**Shape-changing crawler inspection robot**

**Who needs it and why**
- Crews decommissioning damaged nuclear plants need pictures, dose rates and temperatures from floors that nobody may enter.
- The only way in is a narrow guide pipe that ends above a steel grating. The robot must be slim in the pipe and steady on the floor.

**What it must fit**
- A straight guide pipe of 100 mm bore, in which it must keep itself upright.
- Flat grating with openings of 25 × 90 mm.
- Our 12 mm tether with a strength member, 40 m long. The control station outside the vessel supplies power at no more than 24 V DC, and any bias voltage that a sensor needs.

**What it must do**
- Drive through the pipe, hang from the tether below it, and change shape there within 25 s.
- Hold either shape without power.
- Steer on the grating, pull 100 N and reach 40 mm/s.
- Look ahead in the pipe. On the floor, look from 40° below the horizon to 80° above it.
- Measure dose and temperature. It carries no other payload.
- Come back through the pipe by its tether if it dies in any shape. The tether and everything that it pulls on must bear 1,500 N.

**Conditions**
- Dripping water, air up to 45 °C, and 1,000 Gy over its life.
- At most 10 kg without the tether, so that one person can load it.
- The tether can be changed on site with hand tools.

**Volume and cost**
- Five robots a year.
- Aim: 40,000 euros each to build, without tether and station.

# The design

**What loads the robot**

- Floor: 100 N over two tracks is 50 N each. At a pulley pitch radius of 15.9 mm that is 0.80 N m.
- Hanging: the upper joint lifts the body (about 1.7 kg) and the far crawler (3.5 kg). Straight out, this asks 9.81 × (1.7 × 0.11 + 3.5 × 0.31) = 12.5 N m.
- Rescue: 1,500 N on the tether, with dead motors and a folded robot.

**Slim in the pipe, wide on the grating**

1. **A crawler hinged to each end of a body.** In line, the robot fits the pipe. With both crawlers swung 90° to the same side, the tracks stand 220 mm apart and steer by their speeds. A rigid in-line train loses: its mass centre is about 42 mm above the running face of a track 31.5 mm wide, so it tips at atan(15.75/42) = 21°. Parallel crawlers on spreading arms lose too. Each is 62 mm over its side cases, and two need 124 mm in a 100 mm bore.

2. **Tracks set by pipe and grating.** A track of 31.5 mm is wider than the 25 mm openings, and pulleys 130 mm apart bridge the 90 mm ones. In the pipe the track's edges touch the wall, with the pipe's axis 47.5 mm above the running face. Side plates and cases stay 2 mm off the wall, so the rubber carries. The track is EPDM on an aramid band, with a guide rib against side loads.

3. **Heavy metal low, light metal high.** Side cases and beam are brass, and the block inside each track is stainless steel. Frames, camera housings and hoods are aluminium; the thin covers above them are brass sheet. The mass centre is estimated 5 mm below the pipe's axis and 1.4 mm aside, so the robot settles at about 16°. The track spans asin(15.75/50) = 18° to each side.

**Power without drivers in the dose zone**

4. **Brushed gearmotors only.** Drivers and controls stay in the station; on-board drivers would save tether cores but put power semiconductors under 1,000 Gy. Current rise tells the station that a stop is reached.

5. **Track motor lengthwise.** The 62 mm motor can't lie across the 32.5 mm between the side plates. It lies above the track and drives through a 150:1 gearhead, 2:1 bevels and three spur gears. Its 10 W at 9,000 rpm give 0.0106 N m × 300 × 0.52 = 1.65 N m. We rate it at 1.25 against the 0.80 needed, at 50 mm/s.

6. **A worm in each shape joint.** A direct gearmotor would send 16 N m through its 5 mm shaft, at 16 × 16,000/(π × 5³) = 650 MPa. Instead a 12 W motor with a 150:1 head turns a worm and a stock 30-tooth bronze wheel: 0.0159 N m × 4,500 × 0.23 = 16.5 N m. We rate it at 16, with 18 as the current limit. The worm's 4° lead locks from a friction of 0.065, so we plan without a brake. At 18 N m its thrust is 18/0.01875 = 960 N, taken by angular contact bearings. The pivot runs in two ball bearings and drives a 7075 yoke by a 12 mm square.

**Getting a dead robot back**

7. **Joints that slip.** A locking worm would keep a dead robot folded. So the wheel is pressed on a 10° taper by a disc spring with 2,100 N and slips at about 21 N m. The pipe's rim has at least 19 mm of lever on a folded link, so 21/0.019 = 1,105 N open it. Weight and rim friction raise this to an estimated 1,450 N.

8. **A tail on the pipe's axis.** Two 1.9 mm stainless plates run to a wedge that holds the tether's socket. Its four M3 screws take 375 N each, or 75 MPa on a 5.03 mm² thread. A conical fairing leads the cover into the pipe.

**Seeing over the body**

9. **A camera that tilts and swings.** Stowed, it lies along the body; on the floor it swings out over the body's outer side. Tilt runs from −45° to 90°. Even with the moving 0.2 kg all at 50 mm, an axis needs 0.1 N m, and its small gearmotor and 2.75:1 gears give 0.3. Tolerance rings slip at 0.9 N m when the rim pushes the camera home. A reed switch finds the level camera, since swinging while it looks down would strike a motor sleeve. A second camera and two lamps in the nose look along the pipe.

10. **Loops instead of slip rings.** No joint that a cable crosses turns more than 135°. The harness crosses each pivot in a bow under a guard plate, and between them follows a trough in the beam. Passive boards under gasketed hoods branch it to latching plugs.

**Making five a year**

- Frames, housings, yokes, cases, beam and the camera's tilt housing and cradle: milled from solid. The cost aim rules out casting patterns for five to ten pieces a year. The cross shaft's two seats in each motor mount are cut in one setting, as are the worm's two in each joint housing.
- Shafts, pulleys, sleeves and tether socket: turned. Worms and pivot shafts are hardened and ground.
- Plates, covers and gaskets: laser-cut; the covers are then rolled.
- Outer edges of covers, beam and outer plates: broken by 0.2 to 0.3 mm by hand, since sharp ones could cut whoever loads the robot. The model draws them sharp, except the beam's lower ones, rounded by 2 mm.
- Tail fairing: printed in PA12, since its cone would waste much solid stock.
- Track: pressed in the one costly tool, as its lugs, teeth and rib must suit this crawler.
- Bought: motors, bevel gears, worm wheels, bearings, seals, connectors, cameras and sensors. Stock gears also serve the cost aim.

**Assembly and service**

1. Join frame, block and drive unit to the gear-side plate. Lay both pulleys into the loose track, put the three in together, and close with the plain plate.
2. Fit the gears, tension the track, then fit the side cases, which hide the tension screws.
3. Set each clutch on the bench, then build the worm gearboxes.
4. Press the cradle onto the tilt shaft while an anvil pin backs the shaft through the housing, so that no bearing takes the force.
5. Bolt gearboxes and camera to the beam, and the tail to its crawler. Then bolt the yokes to the crawlers.
6. Fit nose and sensors. Lay the harness in from above, then fit the tail fairing, hoods, guards and covers.
7. Fit the tether last, from below.

**Check against the brief**

- 100 mm pipe: met. The guard screws, the outermost rigid points, clear the wall by 1.3 mm. Grip there with the tether in tow is to be tested.
- Upright in the pipe: to be tested; the margin is under 3°.
- Grating: met, 130 mm of contact over 90 mm. Steering on it is to be tested.
- Tether and 24 V: the 12 mm tether fits, and every motor runs on 24 V or less. The buyer must still confirm that it has 26 cores, two of type K alloy, and a triaxial line. The voltage lost over 40 m is to be measured. The dosimeter's 300 V bias has a line of its own.
- Shape change: 10 s a joint and 20 s in turn at full voltage, against 25 s. This isn't shown until the tether's loss is known; if that takes over a fifth of the speed, both joints must turn at once.
- Holding without power: to be tested with greased flanks.
- 100 N at 40 mm/s: the drives meet it at full voltage, with 157 N at 50 mm/s. Grip is to be tested, as the robot weighs under 100 N and relies on its lugs catching the grating. Along the openings we expect a miss: the lugs are too wide to drop in, and friction would have to reach 100/89 = 1.12. Before release they need another pattern, which keeps the track's full width for the pipe and is tried on wet grating before the mould is cut.
- Views: met, −45° to 90° against −40° to 80°, and ahead in the pipe.
- Dose and temperature: met, an ion chamber and a thermocouple.
- Rescue in any shape: missed in one band. With the camera swung out and looking 8° to 28° down, its barrel can jam on a motor sleeve. Before release the barrel's flank and the leading sleeve's end need slopes that lift the barrel over the sleeve near 8° and, near 28°, where the rim presses on its upper side, turn it down into the bore. Both are to be tried there through the whole band, and clear of the cradle, which passes the sleeve's end by 1.5 mm as the camera tilts up. Elsewhere the joints open at an estimated 1,450 N, too close to the rated 1,500 to rely on. One step of the clutch nut adds 2 N m, or 105 N, so each clutch must be set at 19 to 21 N m. The whole load path still needs a pull test. The lower pivot bearing reaches its static limit in a hard haul and is then renewed.
- 45 °C air: not shown yet. At full current the nose LEDs would rise by 81 °C and reach 126 °C against 110, so the station holds their current to three quarters: 45 + 0.75 × 81 = 106 °C. This dims the view. Their heat is to be measured; if 110 °C is exceeded, the FR4 lamp board needs a metal core. The enclosed motors' heat is still to be worked out.
- Water and 1,000 Gy: to be tested. Seals are EPDM and windows fused silica; the CCD cameras need checking first. Ordinary ones often fail well below this dose, so radiation-tolerant heads must be found for their seats. The acetal track shoes come next.
- 10 kg: estimated at 9.1 kg, to be weighed.
- Tether change: met, four screws and one plug, for a spare with its socket potted on and held in its own wedge.
- Cost: not costed; the parts list must be priced before release. Stock drives, machining from solid and a single mould serve it.
- Also tight: the yoke's square has 0.02 mm a side.
- Model: three changes aren't in it yet. It still has the present lug pattern and camera heads, and lacks the slopes on barrel and sleeve.

design.py (build123d, millimetres) builds the pieces and their assembly, and ends with product, the parts list, where each made piece names the folder of its shop programs. Its other words: bodies: what moves as one, the first standing still; joins: how the copies of a body hold; joints: a tree, each at 0 in the pose drawn; stops: copies that meet at the end of a range; couples: gears, screws, belts and cables; cables: drawn only; order: each copy with the way it comes from, and how far; show: about six seconds of the product at work; stands: false if it is held, hung or bolted down; mounted: what a wall, door or bench holds; yearly: how many are made in a year; spec: the ratings, loads, sizes and flows of such a product; drives: what moves each axis; tools: tool points with their payload. Part 1 of 4:

FILE: design.py
"""Shape-changing crawler inspection robot: two crawlers geared to the ends of a slim body that carries a survey camera."""

import functools
import math

from build123d import *


# Crawler pieces: origin on the ground under the pivot, x outward along the crawler, z up.
# Joint pieces: the same origin, x toward the body. Body pieces: origin under mid-body, y to the outside of the U.
# Turned pieces lie along their own z. Section corners are (radius, z) or (radius, z, chamfer).
X, Y, Z = Vector(1, 0, 0), Vector(0, 1, 0), Vector(0, 0, 1)
BOTH = (1, -1)

# ---- Skeleton and pose
SPAN = 220  # pivot to pivot
TRAIL_FOLD, LEAD_FOLD, FOLD = 31, 90, 90
LEAN = 7
HANG = 238.3
PIPE_Z = 47.5  # the axis of the 100 mm guide pipe, as the tracks stand in it

# ---- Screw threads and fits
PITCH = {2: 0.4, 2.5: 0.45, 3: 0.5, 4: 0.7, 6: 1}
CLEAR = {2: 2.4, 2.5: 2.9, 3: 3.4, 4: 4.5, 6: 6.6}
SINK = 2.24  # countersink, in screw diameters
LEAD_IN = 0.4
CORD, CORD_GROOVE, CORD_DEPTH, THIN_CORD_DEPTH = 1.5, 2, 1.15, 0.77  # O-ring cord and its groove; the groove of a 1 mm cord
DOWEL, TIGHT, SEAT_TIGHT = 3, 0.02, 0.01  # so much under size are a pressed pin's hole and a bearing's seat
K5, G6 = 0.004, 0.008  # so much over size is a ground journal that a bearing is pressed on, and under size one that it slides on
BOND = 0.02  # so much over size is a seat in which a bearing is set with retaining compound
GROMMET_WALL, PLUG_WAY, SHIM = 0.75, 6, 0.2  # round a cable; a hole that a two-way plug passes; shims are picked at assembly

# ---- Track
WHEELBASE, AXLE_Z = 130, 20
TRACK_W, PULLEY_R, BELT, LUG_H, LUG_PITCH, LUG_FOOT, LUG_TOP = 31.5, 15, 2, 3, 20, 10, 8
TOOTH_PITCH, TOOTH_R, PULLEY_TEETH, GROOVE_R = 10, 2.3, 10, 2.6  # inner teeth
PITCH_R, CARCASS_W, CARCASS_T = TOOTH_PITCH * PULLEY_TEETH / math.tau, 30, 0.2  # aramid band in the track
RIB_W, RIB_H, RIB_PLAY, WINDING_NOTCH = 6, 3.5, 0.25, 1  # the track's guide rib; the notches that the mandrel's noses leave
PULLEY_HALF, HUB_HALF, HUB_D = 14, 15.1, 13
SHAFT_D, SHAFT_BORE, COLLAR_D, KEY, KEYSEAT, KEYWAY = 8, 8.02, 10.5, 2, 1.2, 5
TRACK_BEARING, TRACK_FLANGE = (8, 16, 5, 10.6), (18, 1.1)  # bore, outside, width, inner ring; 688 and F688
TRACK_SEAT = TRACK_BEARING[1] - SEAT_TIGHT
BLOCK_X, BLOCK_Z, BLOCK_SCREWS, BLOCK_DOWEL = (20, 113), (11, 31), (46, 90), 68
SHOE_X, SHOE_T, SHOE_W, SHOE_GROOVE = (20, 110), 3.8, 28, 1.8
SHOE_SCREWS = [(x, s * 7.7) for x in (32, 100) for s in BOTH]
TAKE_UP, LUG_X, LUG_HALF, LUG_T, LUG_SCREWS, JACK_Y = 3, (9, 15), 7.5, 6.6, 4.5, 24.4  # tensioner

# ---- Crawler sides and cover
PLATE_Y, PLATE_T, CASE_T = 21, 4.76, 10  # outer face of a side plate; the gear plate is faced to its thickness, which sets the side play of the gears
HALF = PLATE_Y - PLATE_T
CASE_Y = PLATE_Y + CASE_T
SIDE_R, CASE_TOP, CASE_REAR, PLATE_TOP = 16.5, 73, 36, 79.5
PLATE_FOOT, CASE_FOOT = 4.5, 6  # in the 100 mm guide pipe both clear the wall by 2, so that the track carries
CASE_SCREWS = [(33, AXLE_Z), (106, AXLE_Z)]
CASE_POCKET_Z, DRAIN_X, DRAIN_Y, DRAIN_D = (43, 68), 101, 24.5, 4  # the pocket that lightens a side case, and its drain
SEAL_SCREW, CASE_SEAL_Z, CASE_SEAL_R = (108, 39), (22, 56), 14  # the gear case's third screw, and the middle line of its O-ring
COVER_X, COVER_T, ARCH_Z, COVER_HEM = (33, 172), 0.91, 63, 33
COVER_SCREWS = [(61, 37), (92, 37)]
COVER_CUT = (24, 28)  # the leading cover's slanted front corner

# ---- Crawler frame and track drive
FRAME_X, FRAME_Z, WINDOW_X, WINDOW_Z, WINDOW_R = (34, 154), (42, 78), (38, 144), (46, 70), 3.5
FRAME_SCREWS = [(50, 75.3), (110, 75.3), (150.3, 75.3), (150.3, 55)]
DOWELS = [(90, 75.3), (150.3, 68.5), (BLOCK_DOWEL, sum(BLOCK_Z) / 2)]
STAGGER = [(3, 0), (0, 1.5), (0, 3)]  # of the dowels, so that neither plate fits the other's side
END_SCREWS = [(FRAME_X[1], s * 9.5, z) for s in BOTH for z in (48, 62)]
SPUR_M, SPUR_TEETH, MID_TEETH, SPUR_W, SPUR_HUB = 1, 17, 21, 5.5, 1
SPUR_CENTRES = SPUR_M * (SPUR_TEETH + MID_TEETH) / 2
MID_Z, CROSS_Z = AXLE_Z + SPUR_CENTRES, AXLE_Z + 2 * SPUR_CENTRES
GEAR_Y = PLATE_Y + 0.2  # inner face of the spur gears
GEAR_END = GEAR_Y + SPUR_W
HUB_KEY, GEAR_KEY = 16, 6  # lengths
BEVEL_M, BEVEL_PINION, BEVEL_WHEEL, BEVEL_FACE = 0.8, 14, 28, 3.5
PINION_BEARING, PINION_HUB = (10, 19, 5, 12.9), 10.01  # 6800 of C3 clearance, pressed on an m5 hub
SHAFT_SEAL, SHAFT_SEAL_DEPTH = (8, 14, 3), 4.1
MOTOR_D, MOTOR_PILOT, MOTOR_CIRCLE, MOTOR_SHAFT, TANG = 22, 10, 15, 5, 3.5  # the gearhead's shaft has two flats, TANG across
TRACK_MOTOR_X, TRACK_MOTOR_L, MOUNT_T, MOUNT_WEB, MOUNT_END, CHEEK_Y = 106, 62, 12, 4.3, 140, 10.5
MOUNT_DOWELS, MOUNT_DOWEL_IN = [(TRACK_MOTOR_X + 3.5, CROSS_Z + s * 7.5) for s in BOTH], 3.7
LEAD_EXIT, LEAD_D, CAMERA_LEAD_D = (78.5, 9), 2, 3

# ---- Yoke
YOKE_Z, YOKE_NECK, YOKE_HALF, YOKE_END = (74, 84), 13, 15.5, 64
YOKE_SCREWS = [(x, s * 9.5, YOKE_Z[1]) for x in (42, 58) for s in BOTH]
YOKE_DOWELS = [(x, 0, FRAME_Z[1]) for x in (38, 61)]
SQUARE, SQUARE_TOP, END_WASHER = 12, 80, 20

# ---- Shape joint
HOUSING_Z, HOUSING_R, WALL_X, CAP_T = (42, 69.5), 29.5, 34, 4
CAP_TOP = HOUSING_Z[1] + CAP_T
CAP_SCREW, PAD_TOP = 18, CAP_TOP + 4  # the cap's raised pads stop the yoke
WORM_M, WORM_TEETH, WORM_D, WORM_Z, WORM_L, WORM_PLAY = 1.25, 30, 18, 55, 18, 0.02
WORM_Y = (WORM_M * WORM_TEETH + WORM_D) / 2
WHEEL_W, WHEEL_D, WHEEL_ROOM, WHEEL_FLOOR, FLATS_PLAY = 11, 41.2, 44, 49, 0.04
CONE_D, CONE_ANGLE, CLUTCH_SPRING, CLUTCH_NUT = 24.5, 10, (14.2, 28, 1.5, 1.8), (14, 19, 3)  # slip clutch: bore, outside, thick, fitted; M14 x 1, flats, high
CLUTCH_FLATS, CLUTCH_PLATE_T, LOCK_T, LOCK_D, LOCK_TABS = 12.3, 0.91, 0.46, 18, (5, 3.5, 2.5)  # keyed pressure plate and tab washer; tabs: number, wide, bent down
PIVOT_BEARING, CAP_BEARING, PIVOT_BEARINGS_Z, SEAL = (12, 24, 6, 15.8), (17, 30, 7, 21.2), (44, 61.5), (17, 25, 4)  # 6901 below and 6903 above
WORM_BEARING, WORM_SEAT = (10, 22, 6, 13.9), 14  # 71900, face to face
SLEEVE_D, SLEEVE_END, SLEEVE_FLANGE_T = 25, 88, 3
SPIGOT_D, FLANGE, FLANGE_X, FLANGE_T, FLANGE_SCREW = 23, 26, 23.5, 3.5, 10.5
SHAPE_MOTOR_X, SHAPE_MOTOR_L, SLEEVE_LEAD, SLEEVE_FLOOR = 25, 55, 83.4, 1.2
WALL_SCREWS = [(y, z) for y in (-15, 3) for z in (48, 64)]
WALL_DOWELS = [(-6, 46.5), (-6, 65)]
BRIDGE_X, BRIDGE_GAP, BRIDGE_LEG, BRIDGE_FOOT, BRIDGE_TOP, BRIDGE_BAR = (14.5, 24.5), 10.5, 14, 23, 93, 3
GUARD_X, GUARD_W, GUARD_T, GUARD_SCREW = (-8, 32), 22, 1.21, 6

# ---- Body beam
BEAM_HALF, BEAM_W, BEAM_Z, WALL_T, WALL_TOP, BEAM_EDGE = SPAN / 2 - WALL_X, 42, (24, 33), 6, 75, 2
WALL_STEP = (12.5, 41)  # room for the motor sleeves
TROUGH_Z, TROUGH_W = 28, 30
NOTCH_X, NOTCH_DEPTH, NOTCH_W = -24, 6, 32
TROUGH_DRAINS = [(-22, 4), (6, 4)]
HARNESS_Y, HARNESS_D, CLIP_X, CLIP_REACH = -11.3, 5, (-28, 30), 6.5

# ---- Survey camera
CAMERA_Z, PAN_X = 81, -3
TILT_RANGE, PAN_RANGE = (-45, 90), (0, 90)
FINE_M, FINE_WHEEL, FINE_PINION, FINE_W, FINE_SHAFT, FINE_COLLAR, FLAT = 0.5, 44, 16, 3, 5, 6.8, 0.5
FINE_CENTRES = FINE_M * (FINE_WHEEL + FINE_PINION) / 2
FINE_BEARING, SMALL_MOTOR, SMALL_GEARBOX = (5, 11, 5, 6.9), (12, 24, 3), (10, 9)  # 685; N20: across, long, shaft; its gearbox: thick, long
FINE_SEAT = FINE_BEARING[1] - SEAT_TIGHT
DRUM_R, DRUM_X, TILT_CAP_END, FOOT_W = 14, (-66, -38), -26.5, 16
TILT_SCREWS, TILT_BACK = [(10, 66), (-10, 66), (0, 56)], -63  # the rear bearing's far face
ANVIL_WAY, ANVIL_WALL = 6, 1.5  # the hole behind the tilt shaft and the wall round it, to suit a stock blind grommet
FINE_STOP, FINE_STOP_IN, STOP_PLAY, TILT_STOP_R, PAN_STOP_R, TILT_STOP_DEPTH = (3, 8), 6.3, 0.5, 8.5, 7, 1.8  # stop pins in curved slots
SLIP_RING, SLIP_WAVES, KEEP_Z, KEEP_W = (6, 5, 0.2), 9, CAMERA_Z - 2, 2.5  # a camera axis's tolerance ring: seat, long, strip; the groove that keeps the head on
SWITCH, SWITCH_AT, MAGNET, MAGNET_AT = (2.7, 10), (-30.5, 70.5), (3, 2), (-7.7, 71.5)  # the reed switch that finds the level camera, and its magnet
LOOP_CLIP_X, LEAD_CLIP, LEAD_CLIP_REACH = -54, (-18.5, 69), 4  # the clips at the root of the camera's slack loops and on its cradle
TILT_DOWELS = [(s * 6, 57) for s in BOTH]
TILT_FEET = [(-60, 0), (-44, 0)]
UPRIGHT_X, CRADLE_HALF, CRADLE_X, CRADLE_Z, UPRIGHT_FOOT = (-26, -19), 13.5, (-21, 20.5), (49, 65.3), 62
RAMP_Z, RAMP_EDGE, SKID_X, SKID_Y, SKID_Z = 64.5, 3, (-11, -1), 8.5, 42  # the cradle's 45 degree ramp, and the skid in which it ends
BEARING_FLANGE = (12.5, 1)  # F685
PAN_GEAR_Z, POD_R, POD_Z, LID_T = 61, 7.8, 34.6, 2.66
LID_SCREWS = [(x, s * 10) for x in (-15, 8) for s in BOTH]
BARREL_D, BARREL_BORE, HEAD_X, BARREL_END = 25, 21, (-9, 11, 44), 49  # from the swing axis
BARREL_SCREW, BARREL_MOUTH, BARREL_WALL, CCD_D, CCD_L, LENS_D, CCD_ROOM, CABLE_AT = 14.5, 22, 3, 12, 22, 6, 11, 8
RING_T, RING_D, RING_HOLE, WIRE_WAY, WIRE_ANGLE = 1, 20.4, 8.6, 6.4, 60
LED_R, SURVEY_WINDOW, LAMP_WINDOW = 7.8, 8, 6  # the lens and each of its three lamps have a window of their own

# ---- Nose
NOSE_X, NOSE_HALF, NOSE_Z, NOSE_BACK, RETAINER_T = (FRAME_X[1], 173, 182.5), 28.5, (33, 82), 3.5, 2.28
NOSE_ROOM = [(-24, 42), (24, 42), (24, 60), (9, 76), (-9, 76), (-24, 60)]
NOSE_SCREWS = [(s * y, z) for y, z in ((14, 36.3), (20.5, 72.5)) for s in BOTH]
LAMP_Y, LAMP_Z, EYE_Z = 16, 52, 68
PORTS = [(LAMP_Y, LAMP_Z), (-LAMP_Y, LAMP_Z), (0, EYE_Z)]
PORT_D, WINDOW_D, WINDOW_T, EYE_L = 14, 18, 2, 19
NOSE_LEAD, NOSE_ROOF, EYE_EARS, EAR_T = (164, -9.7), 10.5, 10.5, 1.5
LAMP_BOARD, LAMP_SCREW, LAMP_SOCKET, BOARD_T = (44, 16), 4.5, (11, 4), 1.6

# ---- Tail
TAIL_X, TAIL_HALF, TAIL_ANGLE, TAIL_T, TAIL_Z = (173, 262), 30.1, 10, 1.9, (19, 74)
TAIL_WEB, TAIL_CHEEK, ANCHOR_X, ANCHOR_H, TETHER_Z, TETHER_D, SOCKET_D = 8, 189, 240, 28, PIPE_Z, 12, 18
SOCKET_HOLE, SOCKET_FRONT, SOCKET_HEAD_D, SOCKET_END = SOCKET_D + 0.5, -32, 24, 52  # from the anchor's face
RECEPTACLE_SEAT, RECEPTACLE_NOSE, PLUG_BACK, PLUG_OUTLET = (20, 6), (18, 10), -58, (-51, 13)  # across, long; M18 x 1, long; the outlet: where, across and high
BOOT_D, BOOT_END, BOOT_BEAD = (26, 13), 150, (36, 41)  # the bend relief: root and tip
HAUL = 1500  # N, the rated pull on the tether
FAIRING_X, FAIRING_FOOT, FAIRING_T, FAIRING_LUG, FAIRING_SCREW = (COVER_X[1] + 0.3, 224), 69, 3, (163, 21, 28.5), (167, 25)  # lug: front, inner and outer edge
TAIL_BASE_SCREWS = [(8, 28), (8, 52), (8, 65)]  # along the plate, height
TAIL_TIP_SCREWS = [(75, TETHER_Z + s * 8.5) for s in BOTH]

# ---- Junction box and sensors
BOARD_X, BOARD_ENDS, BOARD_W, BOARD_LIFT, BOARD_SCREW = 102, [(-21, 21), (-11.5, 15.5)], 25, 1.5, 8.7  # each pair: trailing, leading
BOARD_TOP = FRAME_Z[1] + BOARD_LIFT + BOARD_T
PIN_PITCH, SOCKET_DEEP, SOCKET_H, PLUG_OUT, CORE_D = 1.25, 4.05, 4.25, 2.2, 0.9  # JST GH
SOCKETS = [  # ways, the mouth on the board, and which way along x it faces; 13 mm and more lie between each bus plug and its entry, for the cores to fan out
    {"bus": (15, 20, 0, 1), "camera": (5, -13, 7, -1), "track": (2, 8.3, 8.1, -1), "shape": (2, 8.3, -8.1, -1), "tilt": (2, -13, -1.9, -1), "swing": (2, -13, -8.9, -1),
     "level": (2, 8.3, 0.6, -1)},
    {"bus": (9, -10, 1, -1), "camera": (5, 13.5, -7, 1), "track": (2, 9, 8.9, -1), "shape": (2, 9, 1.9, -1), "thermocouple": (2, -7.5, -9.6, -1)}]
HOOD_X, HOOD_HALF, HOOD_TOP, HOOD_END, HOOD_SIDE, HOOD_ROOF, HOOD_EDGE = [(70, 143.5), (70, 134)], 16, 91, 5, 3, 2, 5
HOOD_EAR, HOOD_EAR_T, HOOD_SCREW, GASKET_T, GASKET_GAP, ENTRY_HALF, ENTRY_TOP = 5.6, 3, 12.7, 1, 0.8, 9, 88.2
DOSIMETER, DOSIMETER_AT, DOSIMETER_REACH = (10, 20), (148.5, -5.5), 9  # across, long; it lies across the leading frame
TRIAX_JACK, TRIAX_PLUG, TRIAX_OUTLET = 3.5, (5.5, 6.5), 6  # on the dosimeter's end: its thread; the elbow plug: across, long; its outlet
THERMOCOUPLE, PROBE_TIP, PROBE_AT, PROBE_REACH, PROBE_LIFT = (3, 16), (1, 14), (162, -1.5), 5.5, 4  # its sleeve and its thin tip: across, long


# ======================================================================== features
def at(point, way=Z, across=None):
    """A place whose z points along way."""
    return Location(Plane(origin=tuple(point), z_dir=way, x_dir=across))


def side(y):
    """A sketch plane with x and z as its axes; it extrudes toward -y."""
    return Plane(origin=(0, y, 0), x_dir=X, z_dir=-Y)


def sunk(kind, spots, way, d, steps, sink=0.0):
    """Holes of one kind: drill, tap, ream or bore; each step is a diameter and its depth."""
    with Locations(*[at(spot, -Vector(way)) for spot in spots]):
        for across, depth in steps:
            Cylinder(across / 2, depth, align=(Align.CENTER, Align.CENTER, Align.MAX), mode=Mode.SUBTRACT)
        if kind != "tap" and len(steps) > 1:  # the drill's point
            with Locations((0, 0, -depth)):
                Cone(0, across / 2, 0.3 * across, align=(Align.CENTER, Align.CENTER, Align.MAX), mode=Mode.SUBTRACT)
        if sink:
            Cone(d / 2, sink / 2, (sink - d) / 2, align=(Align.CENTER, Align.CENTER, Align.MAX), mode=Mode.SUBTRACT)


def drilled(spots, way, d, depth, lead_in=False, pointed=False):
    sunk("drill", spots, way, d, [(d, depth)] * (1 + pointed), (d + 2 * LEAD_IN) * lead_in)


def countersunk(spots, way, screw, depth):
    sunk("drill", spots, way, CLEAR[screw], [(CLEAR[screw], depth)], SINK * screw)


def tapped(spots, way, d, depth, blind=True):
    sunk("tap", spots, way, d, [(d, depth)] + [(d - PITCH[d], depth + 2 * PITCH[d])] * blind)


def reamed(spots, way, d, depth, blind=True):
    sunk("ream", spots, way, d, [(d, depth)] + [(round(d, 1) - 0.2, depth + 0.5)] * blind, d + 0.6)


def bored(spots, way, d, depth, lead_in=LEAD_IN):
    sunk("bore", spots, way, d, [(d, depth)], d + 2 * lead_in)


def broken(section):
    """The corners of a section with their chamfers cut."""
    corners = []
    for k, (r, z, *chamfer) in enumerate(section):
        if not chamfer:
            corners.append((r, z))
        for other in (section[k - 1], section[(k + 1) % len(section)]) if chamfer else ():
            run = math.dist((r, z), other[:2])
            corners.append((r + (other[0] - r) * chamfer[0] / run, z + (other[1] - z) * chamfer[0] / run))
    return corners


def turned(section, mode=Mode.ADD):
    with BuildSketch(Plane.XZ) as sketch:
        Polygon(*broken(section), align=None)
    revolve(sketch.sketch, Axis.Z, mode=mode)


def tube(bore, d, z0, z1, chamfer=0.0):
    """The section of a plain ring or rod."""
    edge = (chamfer,) if chamfer else ()
    inner = edge if bore else ()
    return [(bore / 2, z0, *inner), (d / 2, z0, *edge), (d / 2, z1, *edge), (bore / 2, z1, *inner)]


def outline(*corners):
    """A face through corners (u, v) or (u, v, radius)."""
    turn = sum(a[0] * b[1] - a[1] * b[0] for a, b in zip(corners, corners[1:] + corners[:1]))
    corners = corners if turn > 0 else corners[::-1]
    path, edges = [], []
    for k, (u, v, *radius) in enumerate(corners):
        here = Vector(u, v)
        back, on = ((Vector(c[:2]) - here).normalized() for c in (corners[k - 1], corners[(k + 1) % len(corners)]))
        half, r = math.radians(back.get_angle(on)) / 2, sum(radius)
        path.append((here + back * (r / math.tan(half)), here + (back + on).normalized() * (r / math.sin(half) - r), here + on * (r / math.tan(half)), r))
    for (first, middle, last, r), following in zip(path, path[1:] + path[:1]):
        if r:
            edges.append(Edge.make_three_point_arc(first, middle, last))
        if (following[0] - last).length > 1e-6:
            edges.append(Edge.make_line(last, following[0]))
    return Face(Wire(edges))


def oblong(us, vs, radius=0):
    return outline(*[(u, v, radius) for u, v in ((us[0], vs[0]), (us[1], vs[0]), (us[1], vs[1]), (us[0], vs[1]))])


def polar(r, angle):
    return Vector(r * math.cos(math.radians(angle)), r * math.sin(math.radians(angle)))


def stop_slot(r, pin, first, last):
    """The curved slot whose two ends, and nothing else, a stop pin meets."""
    short = math.degrees((STOP_PLAY - 0.03) / r)
    first, last, half = first + short, last - short, pin / 2 + STOP_PLAY
    sides = [Edge.make_three_point_arc(*(polar(r + s * half, angle) for angle in (first, (first + last) / 2, last))) for s in BOTH]
    ends = [Edge.make_three_point_arc(polar(r - half, angle), polar(r, angle) + polar(half, angle + s * 90), polar(r + half, angle)) for angle, s in ((last, 1), (first, -1))]
    return Face(Wire(sides + ends))


def flank(module, teeth, backlash, r):
    """Half the angle that an involute tooth of 20 degrees takes at radius r."""
    pitch = module * teeth / 2
    base = pitch * math.cos(math.radians(20))
    involute = lambda radius: (lambda a: math.tan(a) - a)(math.acos(min(base / radius, 1)))
    return math.degrees((math.pi * module / 2 - backlash) / (2 * pitch) + involute(pitch) - involute(r))


def gear_face(module, teeth, backlash):
    """Involute teeth, the first on +x."""
    pitch = module * teeth / 2
    root, tip = pitch - 1.25 * module, pitch + module
    radii = (root, pitch - 0.2 * module, tip)
    edges = []
    for k in range(teeth):
        middle = 360 * k / teeth
        up, down = ([polar(r, middle + s * flank(module, teeth, backlash, r)) for r in radii] for s in (-1, 1))
        edges += [Edge.make_three_point_arc(*up), Edge.make_line(up[2], down[2]), Edge.make_three_point_arc(*down[::-1]),
                  Edge.make_line(down[0], polar(root, middle + 360 / teeth - flank(module, teeth, backlash, root)))]
    return Face(Wire(edges))


def hobbed(module, teeth, backlash, z0, z1):
    """Cuts the gaps between the teeth out of a turned blank."""
    gaps = Face(Wire.make_circle(module * (teeth + 4) / 2)) - gear_face(module, teeth, backlash)
    extrude(Plane.XY.offset(z0) * gaps, z1 - z0, mode=Mode.SUBTRACT)


def keyway(width, reach, z0, z1):
    extrude(Plane.XY.offset(z0) * oblong((0, reach), (-width / 2, width / 2)), z1 - z0, mode=Mode.SUBTRACT)


def keyseat(floor, middle, width, length):
    half = (width - TIGHT) / 2  # P9
    extrude(Plane.YZ.offset(floor) * oblong((-half, half), (middle - length / 2, middle + length / 2), half), width, mode=Mode.SUBTRACT)


def lathed(section):
    with BuildPart() as piece:
        turned(section)
    return piece.part


def on_side(spots, y):
    return [(x, y, z) for x, z in spots]


def on_end(spots, x):
    return [(x, y, z) for y, z in spots]


def on_top(spots, z):
    return [(x, y, z) for x, y in spots]


# ======================================================================== crawler
def along_track(distance):
    """A place on the track's middle line, with x pointing out of the loop, so far from the top of the idler."""
    turn = TOOTH_PITCH * PULLEY_TEETH / 2
    far, run = divmod(distance, WHEELBASE + turn)
    x, angle = min(run, WHEELBASE), 90 - 180 * max(run - WHEELBASE, 0) / turn
    return Location((WHEELBASE - x if far else x, AXLE_Z, 0), (0, 0, angle - 180 * far))


def carcass():
    """The endless woven band that lies on the track's pitch line and takes its pull; in the mould it is drawn over the noses of the toothed mandrel."""
    with BuildPart() as band:
        with BuildSketch(side(CARCASS_W / 2)):
            with Locations((WHEELBASE / 2, AXLE_Z)):
                SlotCenterToCenter(WHEELBASE, 2 * PITCH_R + CARCASS_T)
                SlotCenterToCenter(WHEELBASE, 2 * PITCH_R - CARCASS_T, mode=Mode.SUBTRACT)
        extrude(amount=CARCASS_W)
    return band.part


def make_track():
    loop, back = 2 * WHEELBASE + TOOTH_PITCH * PULLEY_TEETH, PULLEY_R + BELT
    with BuildPart() as track:
        with BuildSketch(side(TRACK_W / 2)):
            with Locations((WHEELBASE / 2, AXLE_Z)):
                SlotCenterToCenter(WHEELBASE, 2 * back)
            with Locations(*[along_track(d) for d in range(0, loop, LUG_PITCH)]):
                Polygon((back - 1, -LUG_FOOT / 2), (back + LUG_H, -LUG_TOP / 2), (back + LUG_H, LUG_TOP / 2), (back - 1, LUG_FOOT / 2), align=None)
            with Locations((WHEELBASE / 2, AXLE_Z)):
                SlotCenterToCenter(WHEELBASE, 2 * PULLEY_R, mode=Mode.SUBTRACT)
            with Locations(*[along_track(d) * Pos(PULLEY_R + 0.3, 0) for d in range(0, loop, TOOTH_PITCH)]):
                Circle(TOOTH_R)
        extrude(amount=TRACK_W)
        with BuildSketch(side(TRACK_W / 2), side(-RIB_W / 2)):
            with Locations(*[along_track(d + TOOTH_PITCH / 2) * Pos(PITCH_R - 1, 0) for d in range(0, loop, TOOTH_PITCH)]):
                Rectangle(2, WINDING_NOTCH)
        extrude(amount=(TRACK_W - RIB_W) / 2, mode=Mode.SUBTRACT)
        with BuildSketch(side(RIB_W / 2)):
            with Locations((WHEELBASE / 2, AXLE_Z)):
                SlotCenterToCenter(WHEELBASE, 2 * PULLEY_R + 1)
                SlotCenterToCenter(WHEELBASE, 2 * (PULLEY_R - RIB_H), mode=Mode.SUBTRACT)
        extrude(amount=RIB_W)
        add(carcass(), mode=Mode.SUBTRACT)
    return track.part


def grooved():
    with PolarLocations(PULLEY_R + 0.1, PULLEY_TEETH):
        Cylinder(GROOVE_R, 2 * PULLEY_HALF, mode=Mode.SUBTRACT)


RIB_WAY, RIB_ROOT = RIB_W / 2 + RIB_PLAY, PULLEY_R - RIB_H - 0.5
RIB_GROOVE = [(PULLEY_R, -RIB_WAY), (RIB_ROOT, -RIB_WAY), (RIB_ROOT, RIB_WAY), (PULLEY_R, RIB_WAY)]
DRIVE_PULLEY = [(SHAFT_BORE / 2, -HUB_HALF, 0.3), (HUB_D / 2, -HUB_HALF, 0.3), (HUB_D / 2, -PULLEY_HALF), (PULLEY_R, -PULLEY_HALF, 0.5), *RIB_GROOVE,
                (PULLEY_R, PULLEY_HALF, 0.5), (SHAFT_BORE / 2, PULLEY_HALF, 0.3)]


def make_drive_pulley():
    with BuildPart() as pulley:
        turned(DRIVE_PULLEY)
        grooved()
        keyway(KEY, KEYWAY, -HUB_HALF, PULLEY_HALF)
    return pulley.part


IDLER_SEAT = PULLEY_HALF - TRACK_BEARING[2]
IDLER_PULLEY = [(7, -IDLER_SEAT), (TRACK_SEAT / 2, -IDLER_SEAT), (TRACK_SEAT / 2, -PULLEY_HALF, LEAD_IN), (PULLEY_R, -PULLEY_HALF, 0.5), *RIB_GROOVE,
                (PULLEY_R, PULLEY_HALF, 0.5), (TRACK_SEAT / 2, PULLEY_HALF, LEAD_IN), (TRACK_SEAT / 2, IDLER_SEAT), (7, IDLER_SEAT)]


def make_idler_pulley():
    with BuildPart() as pulley:
        turned(IDLER_PULLEY)
        grooved()
    return pulley.part


IDLER_AXLE = [(0, -27), (4, -27, LEAD_IN), (4, -IDLER_SEAT), (5.25, -IDLER_SEAT), (5.25, IDLER_SEAT), (4, IDLER_SEAT), (4, 27, LEAD_IN), (0, 27)]
IDLER_SPACER = tube(8.1, 11, 0, 2.2)
BEVEL_BACK, BEVEL_FRONT = SHIM - CHEEK_Y, -3.5  # the bevel wheel's two faces
CROSS_SEATS = (-CHEEK_Y - TRACK_BEARING[2], HALF - TRACK_BEARING[2] - 0.04)
GEAR_KEY_Y, BEVEL_KEY_Y = (GEAR_Y - SPUR_HUB + GEAR_END) / 2, (BEVEL_BACK + BEVEL_FRONT) / 2


def geared_shaft(d, start, collar):
    """The section of a shaft that has a collar and ends in a spur gear's seat and its clip's groove."""
    r, groove = d / 2, SHAFT_D / 2 - 1
    return [(0, start), (r, start, LEAD_IN), (r, collar[0]), (COLLAR_D / 2, collar[0]), (COLLAR_D / 2, collar[1]), (r, collar[1]),
            (r, GEAR_END), (groove, GEAR_END), (groove, GEAR_END + 0.75), (r, GEAR_END + 0.75), (r, GEAR_END + 2, LEAD_IN), (0, GEAR_END + 2)]


TRACK_SHAFT = geared_shaft(SHAFT_D, -20, (PULLEY_HALF, HUB_HALF))
CROSS_SHAFT = geared_shaft(SHAFT_D + K5, CROSS_SEATS[0] + 0.2, (BEVEL_FRONT, CROSS_SEATS[1] - 0.05))


def make_idler_axle():
    return lathed(IDLER_AXLE)


def make_idler_spacer():
    return lathed(IDLER_SPACER)


def make_track_shaft():
    with BuildPart() as shaft:
        turned(TRACK_SHAFT)
        keyseat(SHAFT_D / 2 - KEYSEAT, 0, KEY, HUB_KEY)
        keyseat(SHAFT_D / 2 - KEYSEAT, GEAR_KEY_Y, KEY, GEAR_KEY)
    return shaft.part


def make_cross_shaft():
    with BuildPart() as shaft:
        turned(CROSS_SHAFT)
        for middle in (BEVEL_KEY_Y, GEAR_KEY_Y):
            keyseat(SHAFT_D / 2 - KEYSEAT, middle, KEY, GEAR_KEY)
    return shaft.part


SPUR_PLAY, SPUR_TIP, MID_TIP = 0.06, SPUR_M * (SPUR_TEETH + 2) / 2, SPUR_M * (MID_TEETH + 2) / 2
SPUR_GEAR = [(SHAFT_BORE / 2, -SPUR_HUB, 0.3), (HUB_D / 2, -SPUR_HUB), (HUB_D / 2, 0), (SPUR_TIP, 0), (SPUR_TIP, SPUR_W), (SHAFT_BORE / 2, SPUR_W, 0.3)]
MID_GEAR = [(4.03, 0, 0.3), (MID_TIP, 0), (MID_TIP, SPUR_W), (4.03, SPUR_W, 0.3)]


def make_spur_gear():
    with BuildPart() as gear:
        turned(SPUR_GEAR)
        hobbed(SPUR_M, SPUR_TEETH, SPUR_PLAY, 0, SPUR_W)
        keyway(KEY, KEYWAY, -SPUR_HUB, SPUR_W)
    return gear.part


def make_mid_gear():
    with BuildPart() as gear:
        turned(MID_GEAR)
        hobbed(SPUR_M, MID_TEETH, SPUR_PLAY, 0, SPUR_W)
    return gear.part


def cord_line(inset):
    return oblong((WINDOW_X[0] - inset, WINDOW_X[1] + inset), (WINDOW_Z[0] - inset, WINDOW_Z[1] + inset), WINDOW_R + inset)


BOARD_SPOTS = [(BOARD_X, s * BOARD_SCREW) for s in BOTH]
HOOD_SPOTS = [[(x + t * HOOD_EAR / 2, s * HOOD_SCREW) for x, t in zip(ends, (-1, 1)) for s in BOTH] for ends in HOOD_X]
DOSIMETER_SPOT = (DOSIMETER_AT[0] - DOSIMETER_REACH, DOSIMETER_AT[1] + 2.5)


def dowels(s):
    """Where a side plate's dowels stand: two in the frame, one in the track block."""
    return [(x + s * dx, z + s * dz) for (x, z), (dx, dz) in zip(DOWELS, STAGGER)]


def make_frame():
    with BuildPart() as frame:
        extrude(side(HALF) * oblong(FRAME_X, FRAME_Z, 1), 2 * HALF)
        extrude(side(HALF) * cord_line(0), 2 * HALF, mode=Mode.SUBTRACT)
        for s in BOTH:
            extrude(side(s * HALF) * (cord_line(1 + CORD_GROOVE) - cord_line(1)), CORD_DEPTH, both=True, mode=Mode.SUBTRACT)
            tapped(on_side(FRAME_SCREWS, s * HALF), -s * Y, 3, 6)
            reamed(on_side(dowels(s)[:2], s * HALF), -s * Y, DOWEL - TIGHT, 4)
        tapped([(x, y, FRAME_Z[1]) for x, y, _ in YOKE_SCREWS], -Z, 4, 5.1)
        reamed(YOKE_DOWELS, -Z, DOWEL - TIGHT, 5)
        tapped(on_top(BOARD_SPOTS + HOOD_SPOTS[0] + HOOD_SPOTS[1][2:], FRAME_Z[1]), -Z, 2.5, 5.7)  # for either hood; blind holes left free are filled with sealant
        tapped(on_top([DOSIMETER_SPOT], FRAME_Z[1]), -Z, 3, 5)
        drilled([(*LEAD_EXIT, FRAME_Z[1])], -Z, PLUG_WAY, FRAME_Z[1] - WINDOW_Z[1])  # way for the motor's lead and its plug, into the junction box
        tapped(END_SCREWS, -X, 4, 6)
    return frame.part


MOUNT_HALF = HALF - 0.02
MOTOR_HOLES = [polar(MOTOR_CIRCLE / 2, a) for a in (60, 180, 300)]


def make_motor_mount():
    """A fork that carries motor, bevel gears and cross shaft as one unit; the side plates shut it in, and no screw passes the frame's seals."""
    front, (_, seat, width, _) = TRACK_MOTOR_X + MOUNT_T, PINION_BEARING
    with BuildPart() as mount:
        extrude(Plane.YZ.offset(TRACK_MOTOR_X) * oblong((-MOUNT_HALF, MOUNT_HALF), (WINDOW_Z[0] + 0.2, WINDOW_Z[1] - 0.2), 1), MOUNT_END - TRACK_MOTOR_X)
        extrude(Plane.YZ.offset(front) * oblong((-CHEEK_Y, CHEEK_Y), FRAME_Z), MOUNT_END - front, mode=Mode.SUBTRACT)
        bored([(front, 0, CROSS_Z)], -X, seat + BOND, width)
        extrude(Plane(origin=(front - width, 0, CROSS_Z), z_dir=-X) * Face(Wire.make_circle(7)), 0.5, mode=Mode.SUBTRACT)  # clears the bearing's inner ring
        drilled([(front, -h.Y, CROSS_Z + h.X) for h in MOTOR_HOLES], -X, 3.9, MOUNT_T - MOUNT_WEB)
        reamed([(TRACK_MOTOR_X, 0, CROSS_Z)], X, MOTOR_PILOT, MOUNT_T - width - 0.5, blind=False)
        drilled([(TRACK_MOTOR_X, -h.Y, CROSS_Z + h.X) for h in MOTOR_HOLES], X, CLEAR[2], MOUNT_WEB)
        bored([(WHEELBASE, MOUNT_HALF, CROSS_Z)], -Y, TRACK_BEARING[1] + BOND, MOUNT_HALF - CROSS_SEATS[0])
        drilled([(WHEELBASE, -MOUNT_HALF, CROSS_Z)], Y, 13, MOUNT_HALF + CROSS_SEATS[0])
        reamed(on_side(MOUNT_DOWELS, MOUNT_HALF), -Y, DOWEL - TIGHT, MOUNT_DOWEL_IN)
    return mount.part


BLOCK_MID = sum(BLOCK_Z) / 2


def make_track_block():
    """Solid steel, as the foot of each side case is solid brass, so that the weight lies under the guide pipe's axis."""
    with BuildPart() as block:
        extrude(side(HALF) * oblong(BLOCK_X, BLOCK_Z, 3), 2 * HALF)
        for s in BOTH:
            tapped([(x, s * HALF, BLOCK_MID) for x in BLOCK_SCREWS], -s * Y, 4, 8.5)
            reamed(on_side(dowels(s)[2:], s * HALF), -s * Y, DOWEL - TIGHT, 4)
        tapped(on_top(SHOE_SCREWS, BLOCK_Z[0]), Z, 3, 6)
    return block.part


def make_shoe():
    with BuildPart() as shoe:
        extrude(Plane.XY.offset(BLOCK_Z[0] - SHOE_T) * oblong(SHOE_X, (-SHOE_W / 2, SHOE_W / 2), 4), SHOE_T)
        fillet(shoe.faces().sort_by(Axis.Z)[0].edges(), 2)
        extrude(Plane.XY.offset(BLOCK_Z[0] - SHOE_T) * oblong(SHOE_X, (-RIB_WAY, RIB_WAY)), SHOE_GROOVE, mode=Mode.SUBTRACT)
        countersunk(on_top(SHOE_SCREWS, BLOCK_Z[0] - SHOE_T), Z, 3, SHOE_T)
    return shoe.part


LUG_SPOTS = [(sum(LUG_X) / 2, AXLE_Z + s * LUG_SCREWS) for s in BOTH]
SHAFTS = [(WHEELBASE, AXLE_Z), (WHEELBASE, CROSS_Z)]


def case_screws(s):
    return CASE_SCREWS + [SEAL_SCREW] * (s > 0)


def side_foot(foot):
    """The corners of a side plate or case round the two pulleys."""
    r = math.floor((AXLE_Z + SIDE_R - foot) / 2)
    return [(-SIDE_R, AXLE_Z + SIDE_R, r), (-SIDE_R, foot, r), (WHEELBASE + SIDE_R, foot, r)]


def plate_blank():
    """A side plate as the laser cuts it."""
    shape = outline(*side_foot(PLATE_FOOT), (WHEELBASE + SIDE_R, FRAME_Z[0] - 1, 3), (FRAME_X[1], FRAME_Z[0] - 1, 2), (FRAME_X[1], PLATE_TOP, 2),
                    (FRAME_X[0], PLATE_TOP, 2), (FRAME_X[0], AXLE_Z + SIDE_R, 4))
    slot = SHAFT_D / 2 + 0.15
    return shape - oblong((-TAKE_UP - slot, TAKE_UP + slot), (AXLE_Z - slot, AXLE_Z + slot), slot)


def side_plate(s):
    y, way = s * PLATE_Y, -s * Y
    with BuildPart() as plate:
        extrude(side(y) * plate_blank(), s * PLATE_T)
        bored(on_side(SHAFTS[:1], s * HALF), -way, TRACK_SEAT, PLATE_T)
        reamed(on_side(dowels(s), s * HALF), -way, DOWEL + 0.02, PLATE_T, blind=False)
        countersunk(on_side(FRAME_SCREWS, y), way, 3, PLATE_T)
        countersunk([(x, y, BLOCK_MID) for x in BLOCK_SCREWS], way, 4, PLATE_T)
        countersunk(on_side(LUG_SPOTS, s * HALF), -way, 3, PLATE_T)
        tapped(on_side(case_screws(s), y), way, 3, PLATE_T, blind=False)
        if s > 0:
            bored(on_side(SHAFTS[1:], y), way, SHAFT_SEAL[1], SHAFT_SEAL_DEPTH)
            drilled(on_side(SHAFTS[1:], HALF), -way, 11.5, PLATE_T - SHAFT_SEAL_DEPTH)
            reamed([(WHEELBASE, HALF, MID_Z)], -way, SHAFT_D - TIGHT, PLATE_T, blind=False)
            reamed(on_side(MOUNT_DOWELS, HALF), -way, DOWEL + 0.02, 2.6)
    return plate.part


def make_gear_plate():
    return side_plate(1)


def make_plain_plate():
    return side_plate(-1)


def make_tension_lug():
    with BuildPart() as lug:
        extrude(oblong((-3, 3), (-LUG_HALF, LUG_HALF), 1), LUG_T)
        tapped([(0, s * LUG_SCREWS, LUG_T) for s in BOTH], -Z, 3, LUG_T, blind=False)
        tapped([(3, 0, JACK_Y - PLATE_Y)], -X, 3, 6, blind=False)
    return lug.part


def case_outline():
    return outline(*side_foot(CASE_FOOT), (WHEELBASE + SIDE_R, CASE_TOP, SIDE_R), (CASE_REAR, CASE_TOP, 12), (CASE_REAR, AXLE_Z + SIDE_R, 5))


def case_cord_line(grown=0.0):
    r = CASE_SEAL_R + grown
    return oblong((WHEELBASE - r, WHEELBASE + r), (CASE_SEAL_Z[0] - r, CASE_SEAL_Z[1] + r), r)


def side_case(s):
    """The gear case shuts the spur gears in with their grease."""
    inside, gears = side(s * PLATE_Y), SPUR_TIP + 0.7
    with BuildPart() as case:
        extrude(inside * case_outline(), -s * CASE_T)
        fillet(case.faces().sort_by(Axis.Y)[-1 if s > 0 else 0].edges(), CASE_T - 0.01)
        pockets = [(oblong((-8.2, 25), (AXLE_Z - 8.2, AXLE_Z + 8.2), 6), 7.2), (oblong((41, 112 if s > 0 else 141), CASE_POCKET_Z, 8), 7)]
        if s > 0:
            pockets += [(Pos(*spot) * Face(Wire.make_circle(6.9)), SPUR_W + 2.6) for spot in SHAFTS]
            pockets += [(oblong((WHEELBASE - gears, WHEELBASE + gears), (AXLE_Z - gears, CROSS_Z + gears), gears), SPUR_W + 0.5),
                        (Pos(WHEELBASE, MID_Z) * Face(Wire.make_circle(MID_TIP + 0.7)), SPUR_W + 0.5)]  # its floor keeps the mid gear on its pin
            pockets += [(case_cord_line(CORD_GROOVE / 2) - case_cord_line(-CORD_GROOVE / 2), CORD_DEPTH)]
        for shape, depth in pockets:
            extrude(inside * shape, -s * depth, mode=Mode.SUBTRACT)
        countersunk(on_side(case_screws(s), s * CASE_Y), -s * Y, 3, CASE_T)
        tapped(on_side(COVER_SCREWS, s * CASE_Y), -s * Y, 3, 6)
        drilled([(DRAIN_X, s * DRAIN_Y, CASE_FOOT)], Z, DRAIN_D, CASE_POCKET_Z[0] - CASE_FOOT)
    return case.part


def make_gear_case():
    return side_case(1)


def make_plain_case():
    return side_case(-1)


def arch(r, foot):
    return outline((-r, foot), (r, foot), (r, ARCH_Z + r, r), (-r, ARCH_Z + r, r))


def cover(slanted):
    with BuildPart() as hood:
        extrude(Plane.YZ.offset(COVER_X[0]) * (arch(CASE_Y + COVER_T, COVER_HEM) - arch(CASE_Y, 0)), COVER_X[1] - COVER_X[0])
        if slanted:
            corner = outline((COVER_X[1] - COVER_CUT[0], COVER_HEM), (COVER_X[1], COVER_HEM), (COVER_X[1], COVER_HEM + COVER_CUT[1]))
            extrude(side(0) * corner, 2 * CASE_Y, both=True, mode=Mode.SUBTRACT)
        for s in BOTH:
            drilled(on_side(COVER_SCREWS, s * (CASE_Y + COVER_T)), -s * Y, CLEAR[3], COVER_T)
    return hood.part


def make_leading_cover():
    return cover(True)


def make_trailing_cover():
    return cover(False)


def make_yoke():
    top, neck = YOKE_Z[1], FRAME_X[0] - 0.1
    with BuildPart() as yoke:
        extrude(Plane.XY.offset(YOKE_Z[0]) * outline((-YOKE_NECK, -YOKE_NECK, YOKE_NECK), (28, -YOKE_NECK, 10), (36, -YOKE_HALF, 10), (YOKE_END, -YOKE_HALF, 4),
                                                     (YOKE_END, YOKE_HALF, 4), (36, YOKE_HALF, 10), (28, YOKE_NECK, 10), (-YOKE_NECK, YOKE_NECK, YOKE_NECK)), top - YOKE_Z[0])
        fillet(yoke.faces().sort_by(Axis.Z)[-1].edges(), 1)  # the cables slide over this edge
        extrude(Plane.XY.offset(YOKE_Z[0]) * oblong((neck, 70), (-20, 20)), FRAME_Z[1] - YOKE_Z[0], mode=Mode.SUBTRACT)
        extrude(Plane.XY.offset(SQUARE_TOP) * Face(Wire.make_circle(END_WASHER / 2 + 0.2)), top - SQUARE_TOP, mode=Mode.SUBTRACT)
        drilled([(0, 0, YOKE_Z[0])], Z, SQUARE + 0.2, SQUARE_TOP - YOKE_Z[0])
        extrude(Plane.XY.offset(YOKE_Z[0]) * oblong(*[(-SQUARE / 2, SQUARE / 2)] * 2), SQUARE_TOP - YOKE_Z[0], mode=Mode.SUBTRACT)
        reamed(YOKE_DOWELS, Z, DOWEL + 0.02, top - FRAME_Z[1], blind=False)
        countersunk(YOKE_SCREWS, -Z, 4, top - FRAME_Z[1])
    return yoke.part


# ======================================================================== shape joint; hand 1 is the trailing one
CAP_SPOTS = [(a * CAP_SCREW, b * CAP_SCREW) for a in BOTH for b in BOTH]
FLANGE_SPOTS = [(FLANGE_SCREW, FLANGE_SCREW), (FLANGE_SCREW, -FLANGE_SCREW), (-FLANGE_SCREW, -FLANGE_SCREW)]  # outward, up
WORM_END = WORM_SEAT + WORM_BEARING[2]
WHEEL_Z = WORM_Z - WHEEL_W / 2


def joint_housing(hand):
    top, r, outer = HOUSING_Z[1], HOUSING_R, WORM_Y + FLANGE / 2
    plan = [(-r, -12, 2), (-12, -r, 2), (19, -r, 2), (27.5, -BEAM_W / 2, 8), (WALL_X, -BEAM_W / 2, 1), (WALL_X, 9, 1), (FLANGE_X, 9, 3.5),
            (FLANGE_X, outer), (-23, outer, 3), (-r, 20, 3)]
    with BuildPart() as housing:
        extrude(Plane.XY.offset(HOUSING_Z[0]) * outline(*[(x, hand * y, *radius) for x, y, *radius in plan]), top - HOUSING_Z[0])
        bored([(0, 0, top)], -Z, WHEEL_ROOM, top - WHEEL_FLOOR)
        bored([(0, 0, WHEEL_FLOOR)], -Z, PIVOT_BEARING[1] - SEAT_TIGHT, WHEEL_FLOOR - PIVOT_BEARINGS_Z[0])
        extrude(Plane.XY.offset(PIVOT_BEARINGS_Z[0]) * Face(Wire.make_circle(10)), -0.5, mode=Mode.SUBTRACT)
        bored([(FLANGE_X, hand * WORM_Y, WORM_Z)], -X, SPIGOT_D, FLANGE_X - WORM_END)
        bored([(WORM_END, hand * WORM_Y, WORM_Z)], -X, WORM_BEARING[1] - SEAT_TIGHT, 2 * WORM_END, LEAD_IN / 2)
        drilled([(-WORM_END, hand * WORM_Y, WORM_Z)], -X, 17, 0.5)
        tapped(on_top(CAP_SPOTS, top), -Z, 3, 4.8)
        tapped([(FLANGE_X, hand * (WORM_Y + u), WORM_Z + v) for u, v in FLANGE_SPOTS], -X, 2.5, 5.3)
        tapped([(WALL_X, hand * y, z) for y, z in WALL_SCREWS], -X, 4, 7.2)
        reamed([(WALL_X, hand * y, z) for y, z in WALL_DOWELS], -X, DOWEL - TIGHT, 4)
    return housing.part


def make_trailing_housing():
    return joint_housing(1)


def make_leading_housing():
    return joint_housing(-1)


CAP_RING_Z, CAP_LIP, CAP_SEAT, CAP_BOSS = 67, PIVOT_BEARINGS_Z[1] + CAP_BEARING[2], (CAP_BEARING[1] - SEAT_TIGHT) / 2, 17.5
CAP_SPIGOT, CAP_GROOVE, CAP_STEP, PAD_FACE = WHEEL_ROOM / 2 - 0.025, WHEEL_ROOM / 2 - CORD_DEPTH, 64.5, YOKE_NECK + 0.02

JOINT_CAP = [(CAP_SEAT, PIVOT_BEARINGS_Z[1], LEAD_IN), (CAP_BOSS, PIVOT_BEARINGS_Z[1], 0.3), (CAP_BOSS, CAP_STEP), (CAP_SPIGOT, CAP_STEP, 0.8), (CAP_SPIGOT, CAP_RING_Z - 1),
             (CAP_GROOVE, CAP_RING_Z - 1), (CAP_GROOVE, CAP_RING_Z + 1), (CAP_SPIGOT, CAP_RING_Z + 1), (CAP_SPIGOT, HOUSING_Z[1]), (HOUSING_R, HOUSING_Z[1]),
             (HOUSING_R, PAD_TOP, 0.4), (CAP_BOSS, PAD_TOP), (CAP_BOSS, CAP_TOP), (SEAL[1] / 2, CAP_TOP, LEAD_IN), (SEAL[1] / 2, CAP_TOP - SEAL[2]),
             (11.2, CAP_TOP - SEAL[2]), (11.2, CAP_LIP), (CAP_SEAT, CAP_LIP)]


def make_joint_cap():
    """The yoke swings from +x to +y between two of the three pads; the ways between them are open to the rim, so that grit is swept off."""
    pads = [Rot(0, 0, angle) * oblong(*[(PAD_FACE, HOUSING_R + 3)] * 2, 2) for angle in (90, 180, 270)]
    with BuildPart() as cap:
        turned(JOINT_CAP)
        extrude(Plane.XY.offset(CAP_TOP) * (Face(Wire.make_circle(HOUSING_R + 1)) - pads), PAD_TOP - CAP_TOP, dir=Z, mode=Mode.SUBTRACT)
        countersunk(on_top(CAP_SPOTS[:1], CAP_TOP), -Z, 3, CAP_T)
        countersunk(on_top(CAP_SPOTS[1:], PAD_TOP), -Z, 3, PAD_TOP - HOUSING_Z[1])
    return cap.part


def cone_r(z):
    """The taper on which the worm wheel sits. A disc spring presses a keyed plate against the wheel with 2100 N: at a friction of 0.115 the taper holds 18 N m and the
    plate 3, so that the joint slips at 21 N m. The guide pipe's rim has a lever of 19 mm or more on a folded link: 1100 N on the tether straighten it, and with the
    robot's weight and the rim's friction the rated haul does."""
    return CONE_D / 2 + (z - WORM_Z) * math.tan(math.radians(CONE_ANGLE))


PIVOT_TOP, PIVOT_FOOT, PIVOT_SHOULDER = SQUARE_TOP - 0.2, PIVOT_BEARINGS_Z[0] + PIVOT_BEARING[2], PIVOT_BEARINGS_Z[1] - SHIM
NUT_Z = PIVOT_FOOT + 0.3
LOCK_Z = NUT_Z + CLUTCH_NUT[2]
SPRING_Z, CLUTCH_THREAD_END = LOCK_Z + LOCK_T, LOCK_Z + 1.2
CLUTCH_PLATE_Z = SPRING_Z + CLUTCH_SPRING[3]
WHEEL_HUB_Z = CLUTCH_PLATE_Z + CLUTCH_PLATE_T
CONE_Z, CLUTCH_FLATS_END = (WHEEL_HUB_Z + 0.4, PIVOT_SHOULDER - 0.5), WHEEL_HUB_Z + 0.3
PIVOT_CONE = [(cone_r(z), z) for z in CONE_Z]
PIVOT_SHAFT = [(0, PIVOT_BEARINGS_Z[0] + 0.2), (PIVOT_BEARING[0] / 2, PIVOT_BEARINGS_Z[0] + 0.2, LEAD_IN), (PIVOT_BEARING[0] / 2, PIVOT_FOOT), (CLUTCH_NUT[0] / 2, PIVOT_FOOT, 0.3),
               (CLUTCH_NUT[0] / 2, CONE_Z[0]), *PIVOT_CONE, (10.5, CONE_Z[1]), (10.5, PIVOT_SHOULDER),
               (CAP_BEARING[0] / 2, PIVOT_SHOULDER), (CAP_BEARING[0] / 2, PIVOT_TOP, 0.6), (0, PIVOT_TOP)]


def two_flats(play=0.0):
    """The section of the clutch's thread, whose flats key the pressure plate and the tab washer."""
    half = (CLUTCH_FLATS + play) / 2
    return (Face(Wire.make_circle((CLUTCH_NUT[0] + play) / 2)) & oblong((-CLUTCH_NUT[0], CLUTCH_NUT[0]), (-half, half))).face()


def make_pivot_shaft():
    half, blank = (SQUARE - FLATS_PLAY) / 2, Face(Wire.make_circle(SQUARE))
    with BuildPart() as shaft:
        turned(PIVOT_SHAFT)
        extrude(Plane.XY.offset(YOKE_Z[0]) * (blank - oblong((-half, half), (-half, half))), PIVOT_TOP - YOKE_Z[0], mode=Mode.SUBTRACT)
        for s in BOTH:
            extrude(Plane.XY.offset(PIVOT_FOOT) * oblong((-SQUARE, SQUARE), (s * CLUTCH_FLATS / 2, s * SQUARE)), CLUTCH_FLATS_END - PIVOT_FOOT, mode=Mode.SUBTRACT)
        tapped([(0, 0, PIVOT_TOP)], -Z, 6, 13.5)
    return shaft.part


def make_clutch_plate():
    """It turns with the shaft, so that the wheel slips on it, and no drag reaches the spring or the nut."""
    with BuildPart() as plate:
        extrude(Face(Wire.make_circle(CLUTCH_SPRING[1] / 2)) - two_flats(0.2), CLUTCH_PLATE_T, dir=Z)
    return plate.part


LOCK_FACE = CLUTCH_NUT[1] / 2 + 0.05


def lock_blank():
    """The tab washer as it is cut: of its five tabs, one meets a flat of the nut every 12 degrees, which is 2 N m of slip torque."""
    count, wide, down = LOCK_TABS
    tab = oblong((-wide / 2, wide / 2), (CLUTCH_FLATS / 2, LOCK_FACE + down + LOCK_T / 2))
    return (Face(Wire.make_circle(LOCK_D / 2)) + [Rot(0, 0, 360 * k / count) * tab for k in range(count)] - two_flats(0.2)).face()


def make_clutch_lock():
    _, wide, down = LOCK_TABS
    heel, root = LOCK_FACE + LOCK_T, LOCK_FACE - 0.2
    with BuildPart() as washer:
        extrude(lock_blank() - oblong((-wide, wide), (root, LOCK_D)), LOCK_T, dir=Z)
        extrude(Plane.YZ.offset(-wide / 2) * outline((root, 0), (LOCK_FACE, 0, 0.1), (LOCK_FACE, -down), (heel, -down), (heel, LOCK_T, LOCK_T + 0.1), (root, LOCK_T)), wide)
    return washer.part


WORM_LEAD, WORM_TIP, WORM_ROOT, WORM_NECK = math.pi * WORM_M, WORM_D / 2 + WORM_M, WORM_D / 2 - 1.2 * WORM_M, 6.7
WORM_JOURNAL = WORM_BEARING[0] + K5
WORM = [(0, -WORM_END + 0.2), (WORM_JOURNAL / 2, -WORM_END + 0.2, LEAD_IN), (WORM_JOURNAL / 2, -WORM_SEAT), (WORM_NECK, -WORM_SEAT), (WORM_NECK, -WORM_L / 2),
        (WORM_TIP, -WORM_L / 2, 1.5), (WORM_TIP, WORM_L / 2, 1.5), (WORM_NECK, WORM_L / 2), (WORM_NECK, WORM_SEAT), (WORM_JOURNAL / 2, WORM_SEAT),
        (WORM_JOURNAL / 2, WORM_END - 0.2, LEAD_IN), (0, WORM_END - 0.2)]


def worm_gap(r):
    """The width of the worm's groove at radius r."""
    return WORM_LEAD / 2 + WORM_PLAY + 2 * (r - WORM_D / 2) * math.tan(math.radians(20))


def make_worm():
    groove = Plane.XZ * outline(*[(r, s * worm_gap(r) / 2) for r, s in ((WORM_ROOT, -1), (WORM_TIP + 0.2, -1), (WORM_TIP + 0.2, 1), (WORM_ROOT, 1))])
    one_turn = Solid.sweep(groove, Wire([Edge.make_helix(WORM_LEAD, WORM_LEAD, WORM_D / 2)]), is_frenet=True)
    with BuildPart() as worm:
        turned(WORM)
        for k in range(-3, 3):
            add(Pos(0, 0, k * WORM_LEAD) * one_turn, mode=Mode.SUBTRACT)
        extrude(Plane.XY.offset(WORM_END) * oblong((-3.1, 3.1), (-TANG / 2 - 0.025, TANG / 2 + 0.025), 1.25), -5, mode=Mode.SUBTRACT)
    return worm.part


SLEEVE_BORE, SPIGOT, SPIGOT_X, SPIGOT_RING, SLEEVE_X = MOTOR_D + 0.2, SPIGOT_D / 2 - 0.02, WORM_END + SHIM, 22.1, FLANGE_X + FLANGE_T
SPIGOT_GROOVE, FLANGE_R, FLANGE_FLOOR = SPIGOT_D / 2 - THIN_CORD_DEPTH, 18, SPIGOT_X + 0.4
MOTOR_FLANGE = [(9.9, SPIGOT_X), (SPIGOT, SPIGOT_X, LEAD_IN), (SPIGOT, SPIGOT_RING - 0.65), (SPIGOT_GROOVE, SPIGOT_RING - 0.65), (SPIGOT_GROOVE, SPIGOT_RING + 0.65),
                (SPIGOT, SPIGOT_RING + 0.65), (SPIGOT, FLANGE_X), (FLANGE_R, FLANGE_X), (FLANGE_R, SLEEVE_X), (SLEEVE_BORE / 2, SLEEVE_X), (SLEEVE_BORE / 2, SHAPE_MOTOR_X),
                (MOTOR_PILOT / 2, SHAPE_MOTOR_X, 0.3), (MOTOR_PILOT / 2, FLANGE_FLOOR), (9.9, FLANGE_FLOOR)]
MOTOR_SLEEVE = [(12.25, SLEEVE_X), (FLANGE_R, SLEEVE_X), (FLANGE_R, SLEEVE_X + SLEEVE_FLANGE_T), (SLEEVE_D / 2, SLEEVE_X + SLEEVE_FLANGE_T), (SLEEVE_D / 2, SLEEVE_END, 0.4),
                (0, SLEEVE_END), (0, SLEEVE_END - SLEEVE_FLOOR), (SLEEVE_BORE / 2, SLEEVE_END - SLEEVE_FLOOR), (SLEEVE_BORE / 2, SLEEVE_X + THIN_CORD_DEPTH),
                (12.25, SLEEVE_X + THIN_CORD_DEPTH)]


def square_flange(hand, z, thickness):
    extrude(Plane.XY.offset(z) * (Face(Wire.make_circle(FLANGE_R + 2)) - oblong(*[(-FLANGE / 2, FLANGE / 2)] * 2, 2.5)), thickness, mode=Mode.SUBTRACT)
    drilled([(hand * u, v, z) for u, v in FLANGE_SPOTS], Z, 2.7, thickness)


def make_motor_flange():
    with BuildPart() as flange:
        turned(MOTOR_FLANGE)
        square_flange(1, FLANGE_X, FLANGE_T)
        countersunk([(h.X, h.Y, FLANGE_FLOOR) for h in MOTOR_HOLES], Z, 2, SHAPE_MOTOR_X - FLANGE_FLOOR)
    return flange.part


def lead_way(hand):
    """The way out of a sleeve, down toward the beam's trough."""
    return polar(1, -90 - hand * 45)


def motor_sleeve(hand):
    """A closed can over the shape motor; its three screws also hold the motor's flange."""
    with BuildPart() as sleeve:
        turned(MOTOR_SLEEVE)
        square_flange(hand, SLEEVE_X, SLEEVE_FLANGE_T)
        drilled([lead_way(hand) * (SLEEVE_D / 2) + Z * SLEEVE_LEAD], -lead_way(hand), PLUG_WAY, 2.5)  # way for the motor's lead and its plug
    return sleeve.part


def make_trailing_sleeve():
    return motor_sleeve(1)


def make_leading_sleeve():
    return motor_sleeve(-1)


BRIDGE_FOOT_T = 4
GUARD_SPOTS = [(sum(BRIDGE_X) / 2, s * GUARD_SCREW) for s in BOTH]
